A chip factory saws and sorts 300 mm wafers on sticky film stretched across flat steel frames. An overhead hoist must carry these frames between tape mounter, dicing saw and die bonder. The factory needs an open wafer frame cassette that the hoist can set on a load port, where the tool draws frames out of the front and pushes them back. Nobody is there to open or latch anything.

These are fixed:
- Frames: 400 mm round, 380 mm across flats, 1.5 mm thick. They are sold separately.
- Slots: 13 at 10 ± 0.05 mm pitch, side limits 381 to 382.5 mm apart, lowest frame 32.7 mm above the feet of the port pins.
- Port: the standard three-pin coupling of 300 mm carriers, pins at x ±115, 80 mm toward the tool, and x 0, 120 mm behind centre.
- Hoist: the standard 142 mm square top flange.
- Tag holder: two 3 mm pegs, 323 mm apart, at the front.

The cleanroom is at 15 to 40 °C. Cassettes are washed in deionised water and dried at 60 °C. Drips from above must stay off the wafers, and seated frames must lose static charge to the port.

The maker is a small precision machine shop. It works in lots of some tens and can't pay for dedicated moulds or dies.

| Target | Limit |
|---|---|
| Yearly volume | 300 |
| Making cost, without frames | 900 euros |
| Width × depth × height over pin feet | 440 × 440 × 225 mm |
| Empty mass | 8.5 kg |
| Payload | 5.7 kg |
| Lifting proof load | 3 × loaded weight, no set |
| Frames stay in | 4 m/s² braking, 25° tilt |
| Pull to draw a frame | 5 N |
| Seated frame off centre | 1 mm |
| Support under each side edge | 4 mm |
| Frame arriving low | 1 mm |
| Docking error caught | 8 mm |
| Room for hoist jaws | 12 mm high, 15 mm deep |

The designer's answer:

## Thirteen frames between two plates

The payload is 5.7 kg, so one frame with its wafer weighs 0.44 kg, or 4.3 N. That is nothing for a metal shelf. Accuracy, mass and the lift decide this design.

A moulded rack is out, as there is no money for a mould. Combs bolted into a cage of 30 mm extruded profile need 382 + 2 × (4.5 + 30) = 451 mm, over the 440 mm limit. Profiles of 20 mm would fit, but they put another joint between every comb and the hoist. I choose two milled side plates of 6061-T6, 12 mm thick, with the grooves cut straight into them. Each plate's grooves and dowel holes come from one set-up, so the pitch doesn't depend on assembly.

The inner faces stand 367 mm apart and the grooves are 7.5 mm deep, which puts the floors 382 mm apart. A frame pushed 1 mm to one side still has 189 − 183.8 = 5.2 mm of shelf under its other edge, after the 0.3 mm chamfer. Each groove is 6 mm high and leaves a 4 mm tooth. At the front it opens to 7.8 mm, with its floor 1.6 mm lower. The mouth's corner radius takes back 0.5 mm when the frame is 1 mm off to one side, so a frame may arrive 1.1 mm low.

## Keeping frames in without a hand-worked gate

On plain shelves, a friction of 0.2 holds a frame only to 2 m/s². A gate worked by hand would need somebody to open it. I put a lip 1 mm high on each shelf, just ahead of the seated frame's rim. Its front slope is 10°, to let frames in easily, and its rear slope is 30°, to hold them.

With half the weight on the lips and half on the shelves behind, a frame climbs out at 0.5 × (tan(30° + 11.3°) + 0.2) = 0.54 g. That is 5.3 m/s², or 28° of tilt. The curved rim also wedges on the ends of the lips, which I estimate raises this to 6.3 m/s² and 33°. At a friction of 0.3, the tool's pull over the lips should be about 4 N. Both estimates need a test.

The groove floors alone would let a frame sit 1 mm off centre and use up the whole allowance. So an upright stop crosses all the grooves at the rear of each side plate, with a 28° bevel that meets the round rim. The two bevels push the frame to the middle. The rim would stick at a friction above tan 28° = 0.53, and I expect about 0.3 for steel on PEEK. A 15° bevel would stick from 0.27. Between lips and bevels a frame keeps about 0.4 mm of travel forward, and with it 0.4 × tan 28° = 0.2 mm sideways.

## Hanging it from one flange

The loaded cassette should weigh 13.2 kg, or 129 N. Three times that is 388 N, and I take 390 N.

A single top plate, thick enough to bury the flange screws and take the side screws in its edges, would be 11 mm. Left solid, at 367 × 340 mm, it weighs 3.7 kg, and it would have screw holes above the top wafer. A cross frame 116 mm wide and 11 mm thick, over a plain 5 mm cover, weighs 2.5 kg together. The cover carries no lifting load, and its four screws are centred outside the wafer's circle. At 300 mm long it would end level with the wafer's edge, and a frame 0.4 mm forward would bare that edge. So it is 340 mm long, which still ends 5 mm short of the steel that the tool grips.

The cross frame is solid under the flange's neck and pocketed 9 mm deep toward its ends. Its weakest section is at the edge of the flange's neck, where the moment is 195 N × 131.5 mm = 25.6 N·m. The 2 mm floor and two 10 mm walls have a section modulus of about 570 mm³, so the stress is 45 MPa. The alloy yields near 275 MPa. Four M5 screws pull on the flange with 98 N each, before any prying as the cross frame bends. Even if one 4 mm dowel takes all of the 195 N at its end, that is only 16 MPa in shear.

Flange and neck are one piece, which saves a joint in the load path. The neck is 104 mm square and 16 mm high, so the jaws get 16 mm of height and (142 − 104) / 2 = 19 mm of depth. The screws come from below, and the top stays clear for the gripper's cone.

Wash water must not stand in any of this. Grooves in the underside of the cross frame drain the pockets to the rear over the cover, and a groove under the neck drains the flange's bore.

## Landing on three pins

Three equal blocks under the base have radial 90° grooves. The coupling puts the apex 14.5 mm above the pins' feet. My grooves are 12 mm deep, so the blocks' undersides hang 2.5 mm above the feet. The mouth reaches 12 mm to either side, so a pin 8 mm off still meets a flank.

Grooves cut into anodised aluminium would wear through the coat. I make the blocks and the rear stops of static-dissipative PEEK. It costs far more than aluminium, so I keep it to these five small pieces, made to two drawings. Acetal is cheaper, but between stop screws 100 mm apart it would grow about 0.35 mm more than the plate on the way to 60 °C.

A key on each block sets its direction and its sideways place in the base. The base is 6 mm thick, and its edges sit in grooves of the side plates, whose roofs rest on it. A hundred 25 mm holes let air and water through and save 0.8 kg. With the 0.4 kg from the cross frame's pockets, that is more than the whole margin under 8.5 kg.

## Made in lots of some tens

Side plates, base, cross frame and flange are milled from plate. The base is faced while still unpierced, because its thickness helps set the slot height. The cover is laser cut from 5 mm sheet to save milling time. Base, cover, cross frame and flange are anodised black, with threads, screw seats and dowel holes masked. Anodised shelves would insulate, and a frame that lies 0.4 mm forward touches neither stop. So the side plates are chemically nickel-plated, with only their dowel holes masked. The charge runs from frame to shelf, then through the screws and the base's bare threads to the blocks and pins. Blocks and stops are milled and tumbled. The frames, sold separately, are 420 stainless, laser cut from 2 mm sheet, hardened, ground to 1.5 mm and polished. Screws, washers and dowels are bought in stainless steel.

Assembly starts at the top. Dowels go into the cross frame, then the flange is screwed on, then the cover, which hides the flange screws. Each side plate gets its rear stop. The left plate goes on, then the base with its dowels and blocks, then the right plate. A round hole and two slots in each plate take the dowels, so they locate without fighting each other.

## Against the brief

- **Volume:** nothing needs a mould or die, but the shop's machine hours for 300 a year are still to be worked out.
- **Cost:** not costed; a full costing against the 900 euros is due before release. The laser-cut cover, the small amount of PEEK and the repeated blocks and stops serve it.
- **Size:** met without the gate, 391 × 388 mm and 200 mm over the pins' feet; to be checked with it.
- **Empty mass:** 7.5 kg as drawn; 7.8 kg with one frame. That leaves 1.0 kg for the gate; to be checked once it is drawn.
- **Payload:** met, 13 frames at 2.2 N per tooth.
- **Proof load:** met by calculation, 45 MPa at the cross frame's weakest section. If the gate brings the empty mass to 8.5 kg, three times 14.2 kg is 418 N and gives 48 MPa; to be tested at the final weight.
- **Slots:** floors met at 382 mm. Pitch is to be gauged. The lowest shelf is drawn at 32.7 mm; its height when loaded must be measured, since the base bends a little between blocks and sides.
- **Frames stay in:** met by calculation, 5.3 m/s² and 28°; to be tested.
- **Pull:** to be tested on nickel-plated shelves, about 4 N expected if their friction is 0.3.
- **Centring:** 0.4 mm forward and 0.2 mm sideways as drawn; to be gauged.
- **Edge support:** met, 5.2 mm.
- **Low arrival:** met, 1.1 mm.
- **Docking:** the mouth covers 8 mm; to be tried on a port.
- **Flange and jaw room:** met, 142 mm square, 16 mm high and 19 mm deep.
- **Tag holder:** two holes 323 mm apart. At 3 mm across, like the pegs, they would have no clearance, and anodising narrows them, so they are 3.2 mm; the fit is to be tested.
- **Static:** the nickel-plated shelves give every seated frame a path to the port, even one that lies forward of the stops. The discharge is to be measured, and the plating's cost worked out.
- **Drips:** met for drops that fall straight, as the cover reaches 170 − 150.4 = 19.6 mm past the wafer of a frame that lies 0.4 mm forward. Splashes, and water that creeps under the cover's edge, are to be tested.
- **Heat and washing:** from 20 to 40 °C the floors move apart by 382 × 0.000023 × 20 = 0.2 mm, to 382.2 mm, which is within 382.5 mm. Repeated washing and drying at 60 °C is to be tested, since the bare threads under stainless screws can corrode and the static path runs through them.

Two weak spots stay open. On a bench the empty cassette stands on three feet, and 73 N × 91 / 174 = 38 N on a rear corner rocks it. It needs a bench stand or extra feet, which aren't in the model yet. Where the upright outer groove passes behind the slots, only 1.5 mm of side plate is left. Its strength against knocks must be worked out, or the groove made shallower.

## Steel frames over people's heads

The lips are a detent and not a lock: I estimate that a knock of 5 g for 10 ms can throw a frame over them, and from the hoist it could fall on someone. So safe carrying over people is missed. The cassette needs a gate that drops shut as it is lifted and that the port pushes open; its linkage, mass and cost have to be worked out.

The model that follows doesn't have this gate, and the cassette can't be released without it.

design.py (build123d, millimetres) builds the pieces and their assembly, and ends with product, the parts list, where each made piece names the folder of its shop programs. Its other words: bodies: what moves as one, the first standing still; joins: how the copies of a body hold; joints: a tree, each at 0 in the pose drawn; stops: copies that meet at the end of a range; followers: pushed along until they touch; order: each copy with the way it comes from, and how far; show: about six seconds of the product at work; comes_out: pulls right out; carries: the load of its use; yearly: how many are made in a year; spec: the ratings, loads, sizes and flows of such a product; turn: leaves its place by turning.

FILE: design.py
"""Cassette for thirteen 300 mm film frames, with a flange for an overhead hoist."""
from math import atan2, cos, degrees, radians, sin, sqrt, tan

from build123d import *

# The z axis is the wafers' axis; frames come out toward -y.

# Film frame: standard "film frame 300"
FRAME_D, FRAME_FLATS, FRAME_BORE, FRAME_T = 400, 380, 350, 1.5  # its edges, rounded by the polish, are drawn square
VEE_NOTCH_X, STEP_NOTCH_X = -76.2, 86  # where each notch leaves the rim
NOTCH_Y, NOTCH_ANGLE, NOTCH_R = -169, 30, 1.5
FRAME_SLOT = 9  # counted from below

# Side plates, heights from their lower edge: standard "frame slots 300"
SPAN, SIDE_T, SIDE_H = 367, 12, 161
FRONT, REAR = -198, 190
STEP_Y, STEP_H = -107, 156
STEP_R = 3  # cutter's radius in the step
SLOTS, PITCH, FIRST_SHELF = 13, 10, 16.7
MOUTH_W, MOUTH_DEPTH, MOUTH_R = 7.8, 8.2, 2
MOUTH_L, MOUTH_DROP = 10, 1.6  # the mouth tapers into the slot and lifts a frame that comes in low
SLOT_W, SLOT_DEPTH, SLOT_R = 6, 7.5, 0.3  # floors 382 apart, 5.2 of shelf under a flat at the least
TOOTH_CHAMFER, LEAD_IN = 0.3, 2
# A lip on each shelf, just ahead of the seated frame's rim, keeps it in on the hoist; the gripper draws it over
LIP_H, LIP_CREST, LIP_R, LIP_PLAY = 1, 4, 3, 0.5
LIP_HOLD_ANGLE, LIP_LEAD_ANGLE = 30, 10
LIP_Y = -sqrt((FRAME_D / 2) ** 2 - (SPAN / 2) ** 2) - LIP_PLAY
OUTER_GROOVE_W, OUTER_GROOVE_DEPTH = 10, 3
HOUSING_DEPTH, BASE_PLAY, COVER_PLAY = 2, 0.2, 1  # grooves that take base and cover

# Base plate
BASE_W, BASE_T, BASE_Z = SPAN + 2 * HOUSING_DEPTH, 6, 1.5
BASE_FRONT, BASE_REAR, BASE_CHAMFER = -152, 182, 1
VENT_D, VENT_PITCH, VENT_CHAMFER = 25, 30.5, 0.5
FIELD_X, FIELD_Y, FIELD_COLUMNS, FIELD_ROWS = 41, -52, 5, 8
FRONT_ROW_Y, CORNER_VENT_Y = -134, -105
BASE_SCREW_Y, BASE_DOWEL_Y = (-135, -35, 65, 165), 0

# Locating blocks: the coupling of standard "FOUP base", radial 90 degree grooves over three pins
PORT_PINS = ((115, -80), (-115, -80), (0, 120))
BLOCK_RADII = (133, 133, 110)  # middle of each block from the wafers' axis
BLOCK_L, BLOCK_W, BLOCK_R = 58, 54, 7
VEE_DEPTH, RELIEF_W, RELIEF_DEPTH = 12, 3, 12.5  # the mouth catches a pin that is 10 off
VEE_APEX, FIRST_SLOT = 14.5, 32.7
LIFT = FIRST_SLOT - FIRST_SHELF - (VEE_APEX - VEE_DEPTH)  # of the side plates: the cassette stands on its three blocks
BLOCK_H = LIFT + BASE_Z
KEY_L, KEY_W, KEY_H = 40, 10, 2  # a key over each groove sets its place and direction in the base
KEY_PLAY, KEYWAY_L, KEYWAY_DEPTH = 0.05, 41, 2.3
BLOCK_SCREW_GRID = (44, 40)
BLOCK_SEAT_D, BLOCK_SEAT = 10, 9.6  # counterbores for head and washer: the screws end 0.2 under the top of the base

# Cover and cross frame
COVER_W, COVER_L, COVER_T, COVER_Z = BASE_W - COVER_PLAY, 340, 5, 145  # 20 past the wafers at front and rear
CROSS_Z = COVER_Z + COVER_T
CROSS_W, CROSS_T, CROSS_WALL = 116, SIDE_H - CROSS_Z, 10
POCKET_X, RIB_X, RIB_W, BOSS_X, CHANNEL_W, POCKET_R = 52, 104, 7, 138, 26, 5.5
POCKET_SPANS = ((POCKET_X, RIB_X), (RIB_X + RIB_W, BOSS_X))
POCKET_DEPTH = 9
# Grooves in the underside open each pocket's floor to the rear and let wash water out over the cover
DRAIN_W, DRAIN_L, DRAIN_DEPTH = 6, 20, 3
DRAIN_X = [hand * sum(span) / 2 for hand in (-1, 1) for span in POCKET_SPANS]
END_NOTCH_Y, END_NOTCH_D = 46, 6
TAG_X, TAG_D, TAG_DEPTH = 161.5, 3.2, 6  # two holes for the 3 mm pegs of the fab's own tag holder
CROSS_SCREW_Y, DOWEL_Y = (-22, 22), (-36, 36)
COVER_SCREW_GRID = (300, 60)

# Robotic flange: the 142 square top flange of 300 mm carriers
FLANGE_W, FLANGE_T, FLANGE_CORNER, FLANGE_R = 142, 7, 14, 3
FLANGE_NOTCH = 6.5  # depth of the 90 degree notch in the middle of each edge
ORIENTATION_NOTCH_X = 40  # a fifth notch tells the gripper the rear from the front
NECK_W, NECK_H, NECK_R = 2 * POCKET_X, 16, 3
NECK_DRAIN_DEPTH = 1.5  # a groove under the neck drains the bore
CONE_D, CENTRE_D = 50, 35  # centres the hoist's gripper
FLANGE_SCREW_GRID = (80, 80)

# Rear stops: they cross all thirteen slots, and the bevel touches the rim of a centred frame
# Steel on their plastic has a friction of about 0.3; the rim would stick between the bevels from 0.53
STOP_W, STOP_H, STOP_T, STOP_LAND, STOP_ANGLE = 32, 128, 8, 1, 28
STOP_BEVEL = (STOP_T - STOP_LAND) / tan(radians(STOP_ANGLE))
STOP_Y = (FRAME_D / 2 - (SPAN / 2 - STOP_LAND) * cos(radians(STOP_ANGLE))) / sin(radians(STOP_ANGLE))
STOP_Z = FIRST_SHELF + SLOT_W / 2 + (SLOTS - 1) * PITCH / 2
STOP_SCREW_Y, STOP_SCREW_Z = 20, (-5 * PITCH, 5 * PITCH)

# Screws and dowels, by thread size
CLEARANCE = {3: 3.4, 4: 4.5, 5: 5.5}
COUNTERBORE = {3: (6, 3.3), 4: (8, 4.4), 5: (10, 5.5)}
CAP_HEAD = {3: (5.5, 2.5), 4: (7, 3), 5: (8.5, 4)}  # across, key
FLAT_HEAD_D, FLAT_HEAD_SUNK = 6.72, 0.5
COUNTERSINK_D = FLAT_HEAD_D + 2 * FLAT_HEAD_SUNK
TAP_DRILL = {3: 2.5, 4: 3.3, 5: 4.2}
BLIND_THREAD = {3: (7, 8.5), 4: (10, 12.5), 5: (12.5, 15)}  # tapped, drilled
WASHER_BORE, WASHER_D, WASHER_T = 4.3, 9, 0.8
DOWEL = {3: (6, 4), 4: (10, 6)}  # length pressed in, to the end of its hole, and length that stands out
DOWEL_GRIP, DOWEL_PLAY, DOWEL_CHAMFER = 0.02, 0.03, 0.3
DOWEL_SLOT_PLAY = (1, 0.05)  # along and across the slots that locate in one direction only
DOWEL_ROOM, REAMER_ROOM, REAMER_STOCK = 1, 1, 0.2

# Their places on a side plate, as (y, z)
BASE_SCREWS = [(y, BASE_Z + BASE_T / 2) for y in BASE_SCREW_Y]
CROSS_SCREWS = [(y, CROSS_Z + CROSS_T / 2) for y in CROSS_SCREW_Y]
DOWELS = [(y, CROSS_Z + CROSS_T / 2) for y in DOWEL_Y]
BASE_DOWEL = (BASE_DOWEL_Y, BASE_Z + BASE_T / 2)
STOP_SCREWS = [(STOP_Y + STOP_SCREW_Y, STOP_Z + z) for z in STOP_SCREW_Z]
# Middle and width of the grooves for base and cover
HOUSINGS = [(BASE_Z + (BASE_T - BASE_PLAY) / 2, BASE_T + BASE_PLAY), (COVER_Z + COVER_T / 2, COVER_T + COVER_PLAY)]

ON_FLOOR = (Align.CENTER, Align.CENTER, Align.MIN)
HANGING = (Align.CENTER, Align.CENTER, Align.MAX)
FROM_LEFT = (Align.MIN, Align.CENTER)
BLOCK_PLACES = [Rot(0, 0, degrees(atan2(y, x))) * Pos(r, 0) for (x, y), r in zip(PORT_PINS, BLOCK_RADII)]
NOTCH_PLACES = [*PolarLocations(FLANGE_W / 2, 4), Location((ORIENTATION_NOTCH_X, FLANGE_W / 2), 90)]


def corners(grid):
    return [(sx * grid[0] / 2, sy * grid[1] / 2) for sx, sy in ((-1, -1), (1, -1), (1, 1), (-1, 1))]


def block_screw_points():
    return [tuple((place * Pos(*p)).position)[:2] for place in BLOCK_PLACES for p in corners(BLOCK_SCREW_GRID)]


def vent_points():
    """Honeycomb fields, symmetric in x, that leave a solid patch over each block."""
    half, across = VENT_PITCH / 2, VENT_PITCH * cos(radians(30))
    right = [(FIELD_X + column * across, FIELD_Y + column % 2 * half + row * VENT_PITCH)
             for column in range(FIELD_COLUMNS) for row in range(FIELD_ROWS - column % 2)
             if (column, row) != (FIELD_COLUMNS // 2, 0)]
    spine = [(half, FIELD_Y - half + row * VENT_PITCH) for row in range(4)]
    right += spine + [(half + n * VENT_PITCH, FRONT_ROW_Y) for n in range(5)]
    right += [(n * VENT_PITCH, FRONT_ROW_Y + across) for n in (1, 2)]
    right += [(FIELD_X + (FIELD_COLUMNS - 1) * across, CORNER_VENT_Y)]
    middle = [(0, FRONT_ROW_Y + across), (0, spine[-1][1] + across)]
    return right + middle + [(-x, y) for x, y in right]


def stepped_hole(finished_d, finished, drill_d, drilled):
    """The room of a blind hole that is drilled deeper than it is tapped or reamed, from z = 0 down."""
    with BuildPart() as hole:
        Cylinder(finished_d / 2, finished, align=HANGING)
        Cylinder(drill_d / 2, drilled, align=HANGING)
    return hole.part


def blind_thread(size):
    tapped, drilled = BLIND_THREAD[size]
    return stepped_hole(size, tapped, TAP_DRILL[size], drilled)


def dowel_hole(size, fit, depth, drilled_on=0):
    """The room of a reamed hole with a chamfered mouth."""
    bore = stepped_hole(size + fit, depth, size - REAMER_STOCK, depth + drilled_on)
    with BuildPart() as hole:
        add(bore)
        Cone(size / 2 - DOWEL_CHAMFER, size / 2 + DOWEL_CHAMFER, 2 * DOWEL_CHAMFER, align=HANGING)
    return hole.part


def dowel_slots():
    """Outline and depth in a side plate: a level slot for the cross frame's rear dowel, an upright one for the base's."""
    return [(Location(at, angle) * SlotOverall(*[size + play for play in DOWEL_SLOT_PLAY]), floor + DOWEL[size][1] + DOWEL_ROOM)
            for at, angle, size, floor in ((DOWELS[1], 0, 4, 0), (BASE_DOWEL, 90, 3, HOUSING_DEPTH))]


def cap_seat(size):
    """Clearance radius, counterbore radius and counterbore depth."""
    return CLEARANCE[size] / 2, COUNTERBORE[size][0] / 2, COUNTERBORE[size][1]


def side_outline():
    with BuildSketch() as outline:
        Polygon((FRONT, 0), (REAR, 0), (REAR, SIDE_H), (STEP_Y, SIDE_H), (STEP_Y, STEP_H), (FRONT, STEP_H), align=None)
        fillet(outline.vertices().sort_by_distance((STEP_Y, STEP_H))[0], STEP_R)
    return outline.sketch


def lip_points():
    """Feet and crest of the lip from front to rear, as (y, height over the shelf)."""
    rear = LIP_Y - LIP_H / tan(radians(LIP_HOLD_ANGLE))
    front = rear - LIP_CREST
    return [(front - LIP_H / tan(radians(LIP_LEAD_ANGLE)), 0), (front, LIP_H), (rear, LIP_H), (LIP_Y, 0)]


def tooth_outline():
    """The tooth under one slot, with its shelf at height 0."""
    with BuildSketch() as tooth:
        Polygon((FRONT, SLOT_W - PITCH), (REAR, SLOT_W - PITCH), (REAR, 0), *lip_points()[::-1], (FRONT, 0), align=None)
        fillet(tooth.vertices().sort_by(Axis.X)[2:-2], LIP_R)
    return tooth.sketch


def slot_room():
    tooth = tooth_outline()
    with BuildPart() as slot:
        with BuildSketch(Plane.YZ):
            with Locations((FRONT, SLOT_W / 2)):
                Rectangle(REAR - FRONT, SLOT_W, align=FROM_LEFT)
            add(tooth, mode=Mode.SUBTRACT)
        extrude(amount=SLOT_DEPTH)
        fillet(slot.edges().group_by(Axis.X)[-1].filter_by(Axis.Z, reverse=True), SLOT_R)
    return slot.part


def slot_mouth():
    with BuildPart() as mouth:
        for y, floor, width, depth in ((FRONT, -MOUTH_DROP, MOUTH_W, MOUTH_DEPTH), (FRONT + MOUTH_L, 0, SLOT_W, SLOT_DEPTH)):
            with BuildSketch(Plane.XZ.offset(-y)), Locations((0, floor + width / 2)):
                RectangleRounded(2 * depth, width, MOUTH_R)
        loft()
    return mouth.part


def make_right_side_plate():
    """The inner face is x = 0."""
    outline, slot, mouth = side_outline(), slot_room(), slot_mouth()
    slip_fit, oblongs = dowel_hole(4, DOWEL_PLAY, DOWEL[4][1] + DOWEL_ROOM, REAMER_ROOM), dowel_slots()
    shelves = [(0, 0, FIRST_SHELF + n * PITCH) for n in range(SLOTS)]
    with BuildPart() as side:
        with BuildSketch(Plane.YZ):
            add(outline)
        extrude(amount=SIDE_T)
        # frame slots
        with Locations(shelves):
            add(slot, mode=Mode.SUBTRACT)
        chamfer(side.edges(Select.LAST).group_by(Axis.X)[0].filter_by(Axis.Z, reverse=True), TOOTH_CHAMFER)
        with BuildSketch(), Locations((0, FRONT)):
            RegularPolygon(LEAD_IN, 4)
        extrude(amount=STEP_H, mode=Mode.SUBTRACT)
        with Locations(shelves):
            add(mouth, mode=Mode.SUBTRACT)
        # grooves for base and cover, and the upright one outside
        for middle, width in HOUSINGS:
            with Locations((0, (FRONT + REAR) / 2, middle)):
                Box(2 * HOUSING_DEPTH, REAR - FRONT, width, mode=Mode.SUBTRACT)
        with Locations((SIDE_T, STEP_Y - OUTER_GROOVE_W / 2)):
            Box(2 * OUTER_GROOVE_DEPTH, OUTER_GROOVE_W, SIDE_H, align=ON_FLOOR, mode=Mode.SUBTRACT)
        with Locations(Plane.YZ.offset(SIDE_T)):
            with Locations(BASE_SCREWS):
                CounterBoreHole(*cap_seat(3))
            with Locations(CROSS_SCREWS):
                CounterBoreHole(*cap_seat(4))
            with Locations(STOP_SCREWS):
                CounterSinkHole(CLEARANCE[3] / 2, COUNTERSINK_D / 2, counter_sink_angle=90)
        with Locations(Location((0, *DOWELS[0]), (0, -90, 0))):
            add(slip_fit, mode=Mode.SUBTRACT)
        for oblong, depth in oblongs:
            with BuildSketch(Plane.YZ):
                add(oblong)
            extrude(amount=depth, mode=Mode.SUBTRACT)
    return side.part


def make_left_side_plate():
    return mirror(make_right_side_plate(), Plane.YZ)


def keyways():
    with BuildSketch() as ways, Locations(BLOCK_PLACES):
        SlotOverall(KEYWAY_L, KEY_W)
    return ways.sketch


def make_base_plate():
    ways, thread, press_fit = keyways(), blind_thread(3), dowel_hole(3, -DOWEL_GRIP, DOWEL[3][0])
    with BuildPart() as base:
        with Locations((0, (BASE_FRONT + BASE_REAR) / 2)):
            Box(BASE_W, BASE_REAR - BASE_FRONT, BASE_T, align=ON_FLOOR)
        chamfer(base.edges().filter_by(Axis.X).group_by(Axis.Z)[-1], BASE_CHAMFER)
        with Locations((0, 0, BASE_T)):
            with Locations(vent_points()):
                CounterSinkHole(VENT_D / 2, VENT_D / 2 + VENT_CHAMFER, counter_sink_angle=90)
            with Locations(block_screw_points()):
                Hole(4 / 2)  # M4
        extrude(ways, KEYWAY_DEPTH, mode=Mode.SUBTRACT)
        for hand in (-1, 1):
            with Locations([Location((hand * BASE_W / 2, y, BASE_T / 2), (0, hand * 90, 0)) for y in BASE_SCREW_Y]):
                add(thread, mode=Mode.SUBTRACT)
            with Locations(Location((hand * BASE_W / 2, BASE_DOWEL_Y, BASE_T / 2), (0, hand * 90, 0))):
                add(press_fit, mode=Mode.SUBTRACT)
    return base.part


def make_locating_block():
    """The groove runs along x and opens downward."""
    with BuildPart() as block:
        with BuildSketch():
            RectangleRounded(BLOCK_L, BLOCK_W, BLOCK_R)
        extrude(amount=BLOCK_H)
        with BuildSketch(Plane.XY.offset(BLOCK_H)):
            SlotOverall(KEY_L, KEY_W - KEY_PLAY)
        extrude(amount=KEY_H)
        with BuildSketch(Plane.YZ):
            RegularPolygon(VEE_DEPTH, 4)
            Rectangle(RELIEF_W, 2 * RELIEF_DEPTH)
        extrude(amount=BLOCK_L / 2, both=True, mode=Mode.SUBTRACT)
        with Locations(Rot(180, 0, 0)), Locations(corners(BLOCK_SCREW_GRID)):
            CounterBoreHole(CLEARANCE[4] / 2, BLOCK_SEAT_D / 2, BLOCK_SEAT)
    return block.part


def make_cover_plate():
    with BuildPart() as cover:
        Box(COVER_W, COVER_L, COVER_T, align=ON_FLOOR)
        with Locations(Rot(180, 0, 0)), Locations(corners(COVER_SCREW_GRID)):
            CounterSinkHole(CLEARANCE[3] / 2, COUNTERSINK_D / 2, counter_sink_angle=90)
    return cover.part


def cross_pockets():
    """A pocket on either side of each rib."""
    with BuildSketch() as pockets:
        for start, end in POCKET_SPANS:
            with Locations((start, 0)):
                RectangleRounded(end - start, CROSS_W - 2 * CROSS_WALL, POCKET_R, align=FROM_LEFT)
        mirror(about=Plane.YZ)
    return pockets.sketch


def make_cross_frame():
    pockets, m3, m4 = cross_pockets(), blind_thread(3), blind_thread(4)
    press_fit = dowel_hole(4, -DOWEL_GRIP, DOWEL[4][0])
    with BuildPart() as cross:
        with BuildSketch():
            Rectangle(SPAN, CROSS_W)
            with GridLocations(SPAN, 2 * END_NOTCH_Y, 2, 2):
                Circle(END_NOTCH_D / 2, mode=Mode.SUBTRACT)
        extrude(amount=CROSS_T)
        with BuildSketch(Plane.XY.offset(CROSS_T)):
            add(pockets)
            with GridLocations(SPAN / 2 + BOSS_X, 0, 2, 1):
                Rectangle(SPAN / 2 - BOSS_X, CHANNEL_W)
        extrude(amount=-POCKET_DEPTH, mode=Mode.SUBTRACT)
        # ends: screws and dowels of the side plates
        with Locations([Location((hand * SPAN / 2, 0, CROSS_T / 2), (0, hand * 90, 0)) for hand in (-1, 1)]):
            with Locations([(0, y) for y in CROSS_SCREW_Y]):
                add(m4, mode=Mode.SUBTRACT)
            with Locations([(0, y) for y in DOWEL_Y]):
                add(press_fit, mode=Mode.SUBTRACT)
        with Locations(Plane.XZ.offset(CROSS_W / 2)), Locations([(x, CROSS_T / 2) for x in (-TAG_X, TAG_X)]):
            Hole(TAG_D / 2, TAG_DEPTH)
        # underside: drains, and screws of flange and cover
        with BuildSketch(), Locations([(x, CROSS_W / 2) for x in DRAIN_X]):
            SlotOverall(2 * DRAIN_L, DRAIN_W, rotation=90)
        extrude(amount=DRAIN_DEPTH, mode=Mode.SUBTRACT)
        with Locations(Rot(180, 0, 0)):
            with Locations(corners(FLANGE_SCREW_GRID)):
                CounterBoreHole(*cap_seat(5))
            with Locations(corners(COVER_SCREW_GRID)):
                add(m3, mode=Mode.SUBTRACT)
    return cross.part


def flange_blank():
    with BuildSketch() as blank:
        Rectangle(FLANGE_W, FLANGE_W)
        chamfer(blank.vertices(), FLANGE_CORNER)
    return blank.sketch


def flange_outline():
    blank = flange_blank()
    with BuildSketch() as outline:
        add(blank)
        with Locations(NOTCH_PLACES):
            RegularPolygon(FLANGE_NOTCH, 4, mode=Mode.SUBTRACT)
        fillet(outline.vertices(), FLANGE_R)
    return outline.sketch


def make_robotic_flange():
    """Flange and neck in one piece, screwed on from below."""
    outline, thread = flange_outline(), blind_thread(5)
    with BuildPart() as flange:
        with BuildSketch():
            RectangleRounded(NECK_W, NECK_W, NECK_R)
        extrude(amount=NECK_H)
        with BuildSketch(Plane.XY.offset(NECK_H)):
            add(outline)
        extrude(amount=FLANGE_T)
        with Locations((0, 0, NECK_H + FLANGE_T)):
            CounterSinkHole(CENTRE_D / 2, CONE_D / 2, counter_sink_angle=90)
        Box(DRAIN_W, NECK_W, NECK_DRAIN_DEPTH, align=ON_FLOOR, mode=Mode.SUBTRACT)
        with Locations(Rot(180, 0, 0)), Locations(corners(FLANGE_SCREW_GRID)):
            add(thread, mode=Mode.SUBTRACT)
    return flange.part


def make_rear_stop():
    """The face x = 0 lies on the teeth; turned over, it serves the other side."""
    with BuildPart() as stop:
        with BuildSketch():
            Polygon((0, 0), (0, STOP_W), (-STOP_T, STOP_W), (-STOP_T, STOP_BEVEL), (-STOP_LAND, 0), align=None)
        extrude(amount=STOP_H / 2, both=True)
        with Locations(Plane.YZ), Locations([(STOP_SCREW_Y, z) for z in STOP_SCREW_Z]):
            Hole(3 / 2)  # M3
    return stop.part


def make_film_frame():
    def flank(rim_x, y):
        """x of the notch flank that leaves the rim at rim_x and leans outward."""
        lean = (y + sqrt((FRAME_D / 2) ** 2 - rim_x ** 2)) * tan(radians(NOTCH_ANGLE))
        return rim_x + lean if rim_x > 0 else rim_x - lean

    edge = -FRAME_FLATS / 2
    vee, step = (flank(VEE_NOTCH_X, NOTCH_Y), NOTCH_Y), (flank(STEP_NOTCH_X, NOTCH_Y), NOTCH_Y)
    with BuildPart() as frame:
        with BuildSketch() as ring:
            Circle(FRAME_D / 2)
            Rectangle(FRAME_FLATS, FRAME_FLATS, mode=Mode.INTERSECT)
            Circle(FRAME_BORE / 2, mode=Mode.SUBTRACT)
            mouth = flank(VEE_NOTCH_X, edge)
            Polygon(vee, (2 * vee[0] - mouth, edge), (mouth, edge), align=None, mode=Mode.SUBTRACT)
            Polygon(step, (flank(STEP_NOTCH_X, edge), edge), (-edge, NOTCH_Y), align=None, mode=Mode.SUBTRACT)
            fillet([ring.vertices().sort_by_distance(root)[0] for root in (vee, step)], NOTCH_R)
        extrude(amount=FRAME_T)
    return frame.part


def make_cap_screw(size, length):
    """ISO 4762"""
    head, key = CAP_HEAD[size]
    with BuildPart() as screw:
        Cylinder(head / 2, size, align=ON_FLOOR)
        Cylinder(size / 2, length, align=HANGING)
        rims = screw.edges().filter_by(GeomType.CIRCLE).sort_by(Axis.Z)
        chamfer([rims[0], rims[-1]], size / 10)
        with BuildSketch(Plane.XY.offset(size)):
            RegularPolygon(key / 2, 6, major_radius=False)
        extrude(amount=-size / 2, mode=Mode.SUBTRACT)
    return screw.part


def make_countersunk_screw(length, size=3, key=2):
    """ISO 10642"""
    with BuildPart() as screw:
        Cone(size / 2, FLAT_HEAD_D / 2, (FLAT_HEAD_D - size) / 2, align=HANGING)
        Cylinder(size / 2, length, align=HANGING)
        with BuildSketch():
            RegularPolygon(key / 2, 6, major_radius=False)
        extrude(amount=-size / 2, mode=Mode.SUBTRACT)
    return screw.part


def make_washer():
    """ISO 7089"""
    with BuildPart() as washer:
        Cylinder(WASHER_D / 2, WASHER_T, align=ON_FLOOR)
        Hole(WASHER_BORE / 2)
    return washer.part


def make_dowel(size):
    """ISO 2338"""
    with BuildPart() as dowel:
        Cylinder(size / 2, sum(DOWEL[size]), align=ON_FLOOR)
        chamfer(dowel.edges().filter_by(GeomType.CIRCLE), size / 10)
    return dowel.part


def on_both_sides(x, points):
    """Places at (y, z) points, left then right, with their z axes pointing outward."""
    return [Location((hand * x, y, LIFT + z), (0, hand * 90, 0)) for hand in (-1, 1) for y, z in points]


def from_below(points, z):
    return [Location((x, y, z), (180, 0, 0)) for x, y in points]


OUTER = SPAN / 2 + SIDE_T
HEIGHT = LIFT + SIDE_H + NECK_H + FLANGE_T
FRAME_Z = LIFT + FIRST_SHELF + (FRAME_SLOT - 1) * PITCH
FRAME_TRAVEL = FRAME_FLATS / 2 - FRONT
FRAME_TIP = degrees(atan2(SLOT_W - FRAME_T, FRAME_FLATS / 2 - LIP_Y))  # about its front edge, up to the roof of the slot

if __name__ == "__main__":
    block, stop, washer = make_locating_block(), make_rear_stop(), make_washer()
    dowel, base_dowel = make_dowel(4), make_dowel(3)
    m3, m4, m5 = make_cap_screw(3, 12), make_cap_screw(4, 16), make_cap_screw(5, 16)
    block_screw, stop_screw, cover_screw = make_cap_screw(4, 12), make_countersunk_screw(18), make_countersunk_screw(10)
    assembly = Compound(children=[
        Location((-SPAN / 2, 0, LIFT)) * make_left_side_plate(),  # Left side plate-1
        Location((SPAN / 2, 0, LIFT)) * make_right_side_plate(),  # Right side plate-1
        Location((0, 0, BLOCK_H)) * make_base_plate(),  # Base plate-1
        Location((0, 0, LIFT + COVER_Z)) * make_cover_plate(),  # Cover plate-1
        Location((0, 0, LIFT + CROSS_Z)) * make_cross_frame(),  # Cross frame-1
        Location((0, 0, LIFT + SIDE_H)) * make_robotic_flange(),  # Robotic flange-1
        *[place * block for place in BLOCK_PLACES],  # Locating block
        Location((-SPAN / 2, STOP_Y, LIFT + STOP_Z), (0, 180, 0)) * stop,  # Rear stop-1
        Location((SPAN / 2, STOP_Y, LIFT + STOP_Z)) * stop,  # Rear stop-2
        Location((0, 0, FRAME_Z)) * make_film_frame(),  # Film frame-1
        *[place * m3 for place in on_both_sides(OUTER - COUNTERBORE[3][1], BASE_SCREWS)],  # Base screw
        *[place * m4 for place in on_both_sides(OUTER - COUNTERBORE[4][1], CROSS_SCREWS)],  # Cross frame screw
        *[place * stop_screw for place in on_both_sides(OUTER - FLAT_HEAD_SUNK, STOP_SCREWS)],  # Stop screw
        *[place * dowel for place in on_both_sides(SPAN / 2 - DOWEL[4][0], DOWELS)],  # Dowel
        *[place * base_dowel for place in on_both_sides(BASE_W / 2 - DOWEL[3][0], [BASE_DOWEL])],  # Base dowel
        *[place * washer for place in from_below(block_screw_points(), BLOCK_SEAT)],  # Block washer
        *[place * block_screw for place in from_below(block_screw_points(), BLOCK_SEAT - WASHER_T)],  # Block screw
        *[place * m5 for place in from_below(corners(FLANGE_SCREW_GRID), LIFT + CROSS_Z + COUNTERBORE[5][1])],  # Flange screw
        *[place * cover_screw for place in from_below(corners(COVER_SCREW_GRID), LIFT + COVER_Z + FLAT_HEAD_SUNK)],  # Cover screw
    ])


def copies(name, last, first=1):
    return [f"{name}-{n}" for n in range(first, last + 1)]


def put(names, way, travel=30):
    return {"put": names, "from": way, "travel": travel}


def anodised(folder):
    return {"folder": folder, "material": ALUMINIUM, "finish": "#1c1e1e anodised aluminium"}


def nickel_plated(folder):
    return {"folder": folder, "material": ALUMINIUM, "finish": "#c4c0b4 nickel-plated aluminium"}


ALUMINIUM, FRAME_STEEL = "aluminium 6061-T6", "stainless steel 420"
# A frame's static leaves through the nickel-plated shelves, the screws in the base's bare threads, and the blocks to the pins
PLASTIC = "PEEK ESD"
STAINLESS = {"material": "stainless steel 304", "finish": "stainless steel"}  # screws A2-70, dowels A1
LEFT, RIGHT, AHEAD, ABOVE, BELOW = [-1, 0, 0], [1, 0, 0], [0, -1, 0], [0, 0, 1], [0, 0, -1]

product = {
    "name": "Wafer frame cassette, 13 slots for 300 mm film frames",
    "yearly": 300,
    "pieces": {
        "Left side plate": nickel_plated("left_side_plate"),
        "Right side plate": nickel_plated("right_side_plate"),
        "Base plate": anodised("base_plate"),
        "Cover plate": anodised("cover_plate"),
        "Cross frame": anodised("cross_frame"),
        "Robotic flange": anodised("robotic_flange"),
        "Locating block": {"folder": "locating_block", "material": PLASTIC, "finish": "dark grey plastic"},
        "Rear stop": {"folder": "rear_stop", "material": PLASTIC, "finish": "dark grey plastic"},
        "Film frame": {"folder": "film_frame", "material": FRAME_STEEL, "finish": "polished stainless steel"},
        "Base screw": {"bought": "ISO4762 M3x12", **STAINLESS},
        "Cross frame screw": {"bought": "ISO4762 M4x16", **STAINLESS},
        "Block screw": {"bought": "ISO4762 M4x12", **STAINLESS},  # 0.5 N m: 13 MPa on the plastic under the washer
        "Block washer": {"bought": "ISO7089 M4", **STAINLESS},
        "Flange screw": {"bought": "ISO4762 M5x16", **STAINLESS},
        "Stop screw": {"bought": "ISO10642 M3x18", **STAINLESS},  # 0.2 N m
        "Cover screw": {"bought": "ISO10642 M3x10", **STAINLESS},
        "Dowel": {"bought": "ISO2338 4x16", **STAINLESS},
        "Base dowel": {"bought": "ISO2338 3x10", **STAINLESS},
    },
    "bodies": {"cassette": ["Base plate-1"], "film frame": ["Film frame-1"]},
    "joins": [[pin, "Cross frame-1", "press"] for pin in copies("Dowel", 4)]
             + [[pin, "Base plate-1", "press"] for pin in copies("Base dowel", 2)],
    # gripped at its front edge, a frame tips up over the lips at a pull of about 4 N, and its weight seats it behind them;
    # at a friction of only 0.2 they hold it to 6 m/s2 or 33 degrees of tilt
    "joints": [{"name": "draw", "type": "turn-slide", "on": "cassette", "moves": "film frame",
                "at": [0, -FRAME_FLATS / 2, FRAME_Z], "axis": AHEAD, "about": RIGHT,
                "range": {"slide": [0, FRAME_TRAVEL], "turn": [0, FRAME_TIP]}, "comes_out": True}],
    "followers": [{"joint": "draw.turn", "between": ["Film frame-1", "Right side plate-1"], "toward": -1}],
    "stops": [{"joint": "draw.slide", "at": 0, "between": ["Film frame-1", name]} for name in copies("Rear stop", 2)],
    "order": [
        put(["Cross frame-1"], ABOVE),
        put(copies("Dowel", 2), LEFT),
        put(copies("Dowel", 4, 3), RIGHT),
        put(["Robotic flange-1"], ABOVE),
        put(copies("Flange screw", 4), BELOW),
        put(["Cover plate-1"], BELOW),
        put(copies("Cover screw", 4), BELOW),
        {"group": "left side", "steps": [
            {"put": ["Left side plate-1"]}, put(["Rear stop-1"], RIGHT), put(copies("Stop screw", 2), LEFT)]},
        put(["@left side"], LEFT),
        put(copies("Cross frame screw", 2), LEFT),
        {"group": "base", "steps": [
            {"put": ["Base plate-1"]}, put(["Base dowel-1"], LEFT), put(["Base dowel-2"], RIGHT),
            put(copies("Locating block", 3), BELOW), put(copies("Block washer", 12), BELOW),
            put(copies("Block screw", 12), BELOW)]},
        put(["@base"], RIGHT),
        put(copies("Base screw", 4), LEFT),
        {"group": "right side", "steps": [
            {"put": ["Right side plate-1"]}, put(["Rear stop-2"], LEFT), put(copies("Stop screw", 4, 3), RIGHT)]},
        put(["@right side"], RIGHT),
        put(copies("Cross frame screw", 4, 3) + copies("Base screw", 8, 5), RIGHT),
        {"put": ["Film frame-1"], "path": [[0, 0, 2 * LIP_H], [0, -FRAME_D, 0]]},
    ],
    "show": [{"move": {"draw.slide": 180}, "seconds": 2.5}, {"move": {"draw.slide": 180}, "seconds": 1},
             {"move": {"draw.slide": 0}, "seconds": 2.5}],
    "carries": [{"on": ["Left side plate-1", "Right side plate-1"], "newtons": 56}],  # 13 frames with wafers
    "spec": {
        "size": [2 * OUTER, REAR - FRONT, HEIGHT], "grams": 7800, "wafer": 300, "range_c": [15, 60],
        "mates": [["Left side plate-1", "frame slots 300"], ["Film frame-1", "film frame 300"],
                  # only the three-pin coupling of that standard, with no shell and its own slot heights
                  ["Locating block-1", "FOUP base", [0, 0, VEE_DEPTH - VEE_APEX], ABOVE],
                  ["Robotic flange-1", "top flange 142", [0, 0, HEIGHT], ABOVE]],
        "loads": [{"on": "Robotic flange-1", "newtons": 390, "way": ABOVE}],  # three times the loaded weight
    },
}
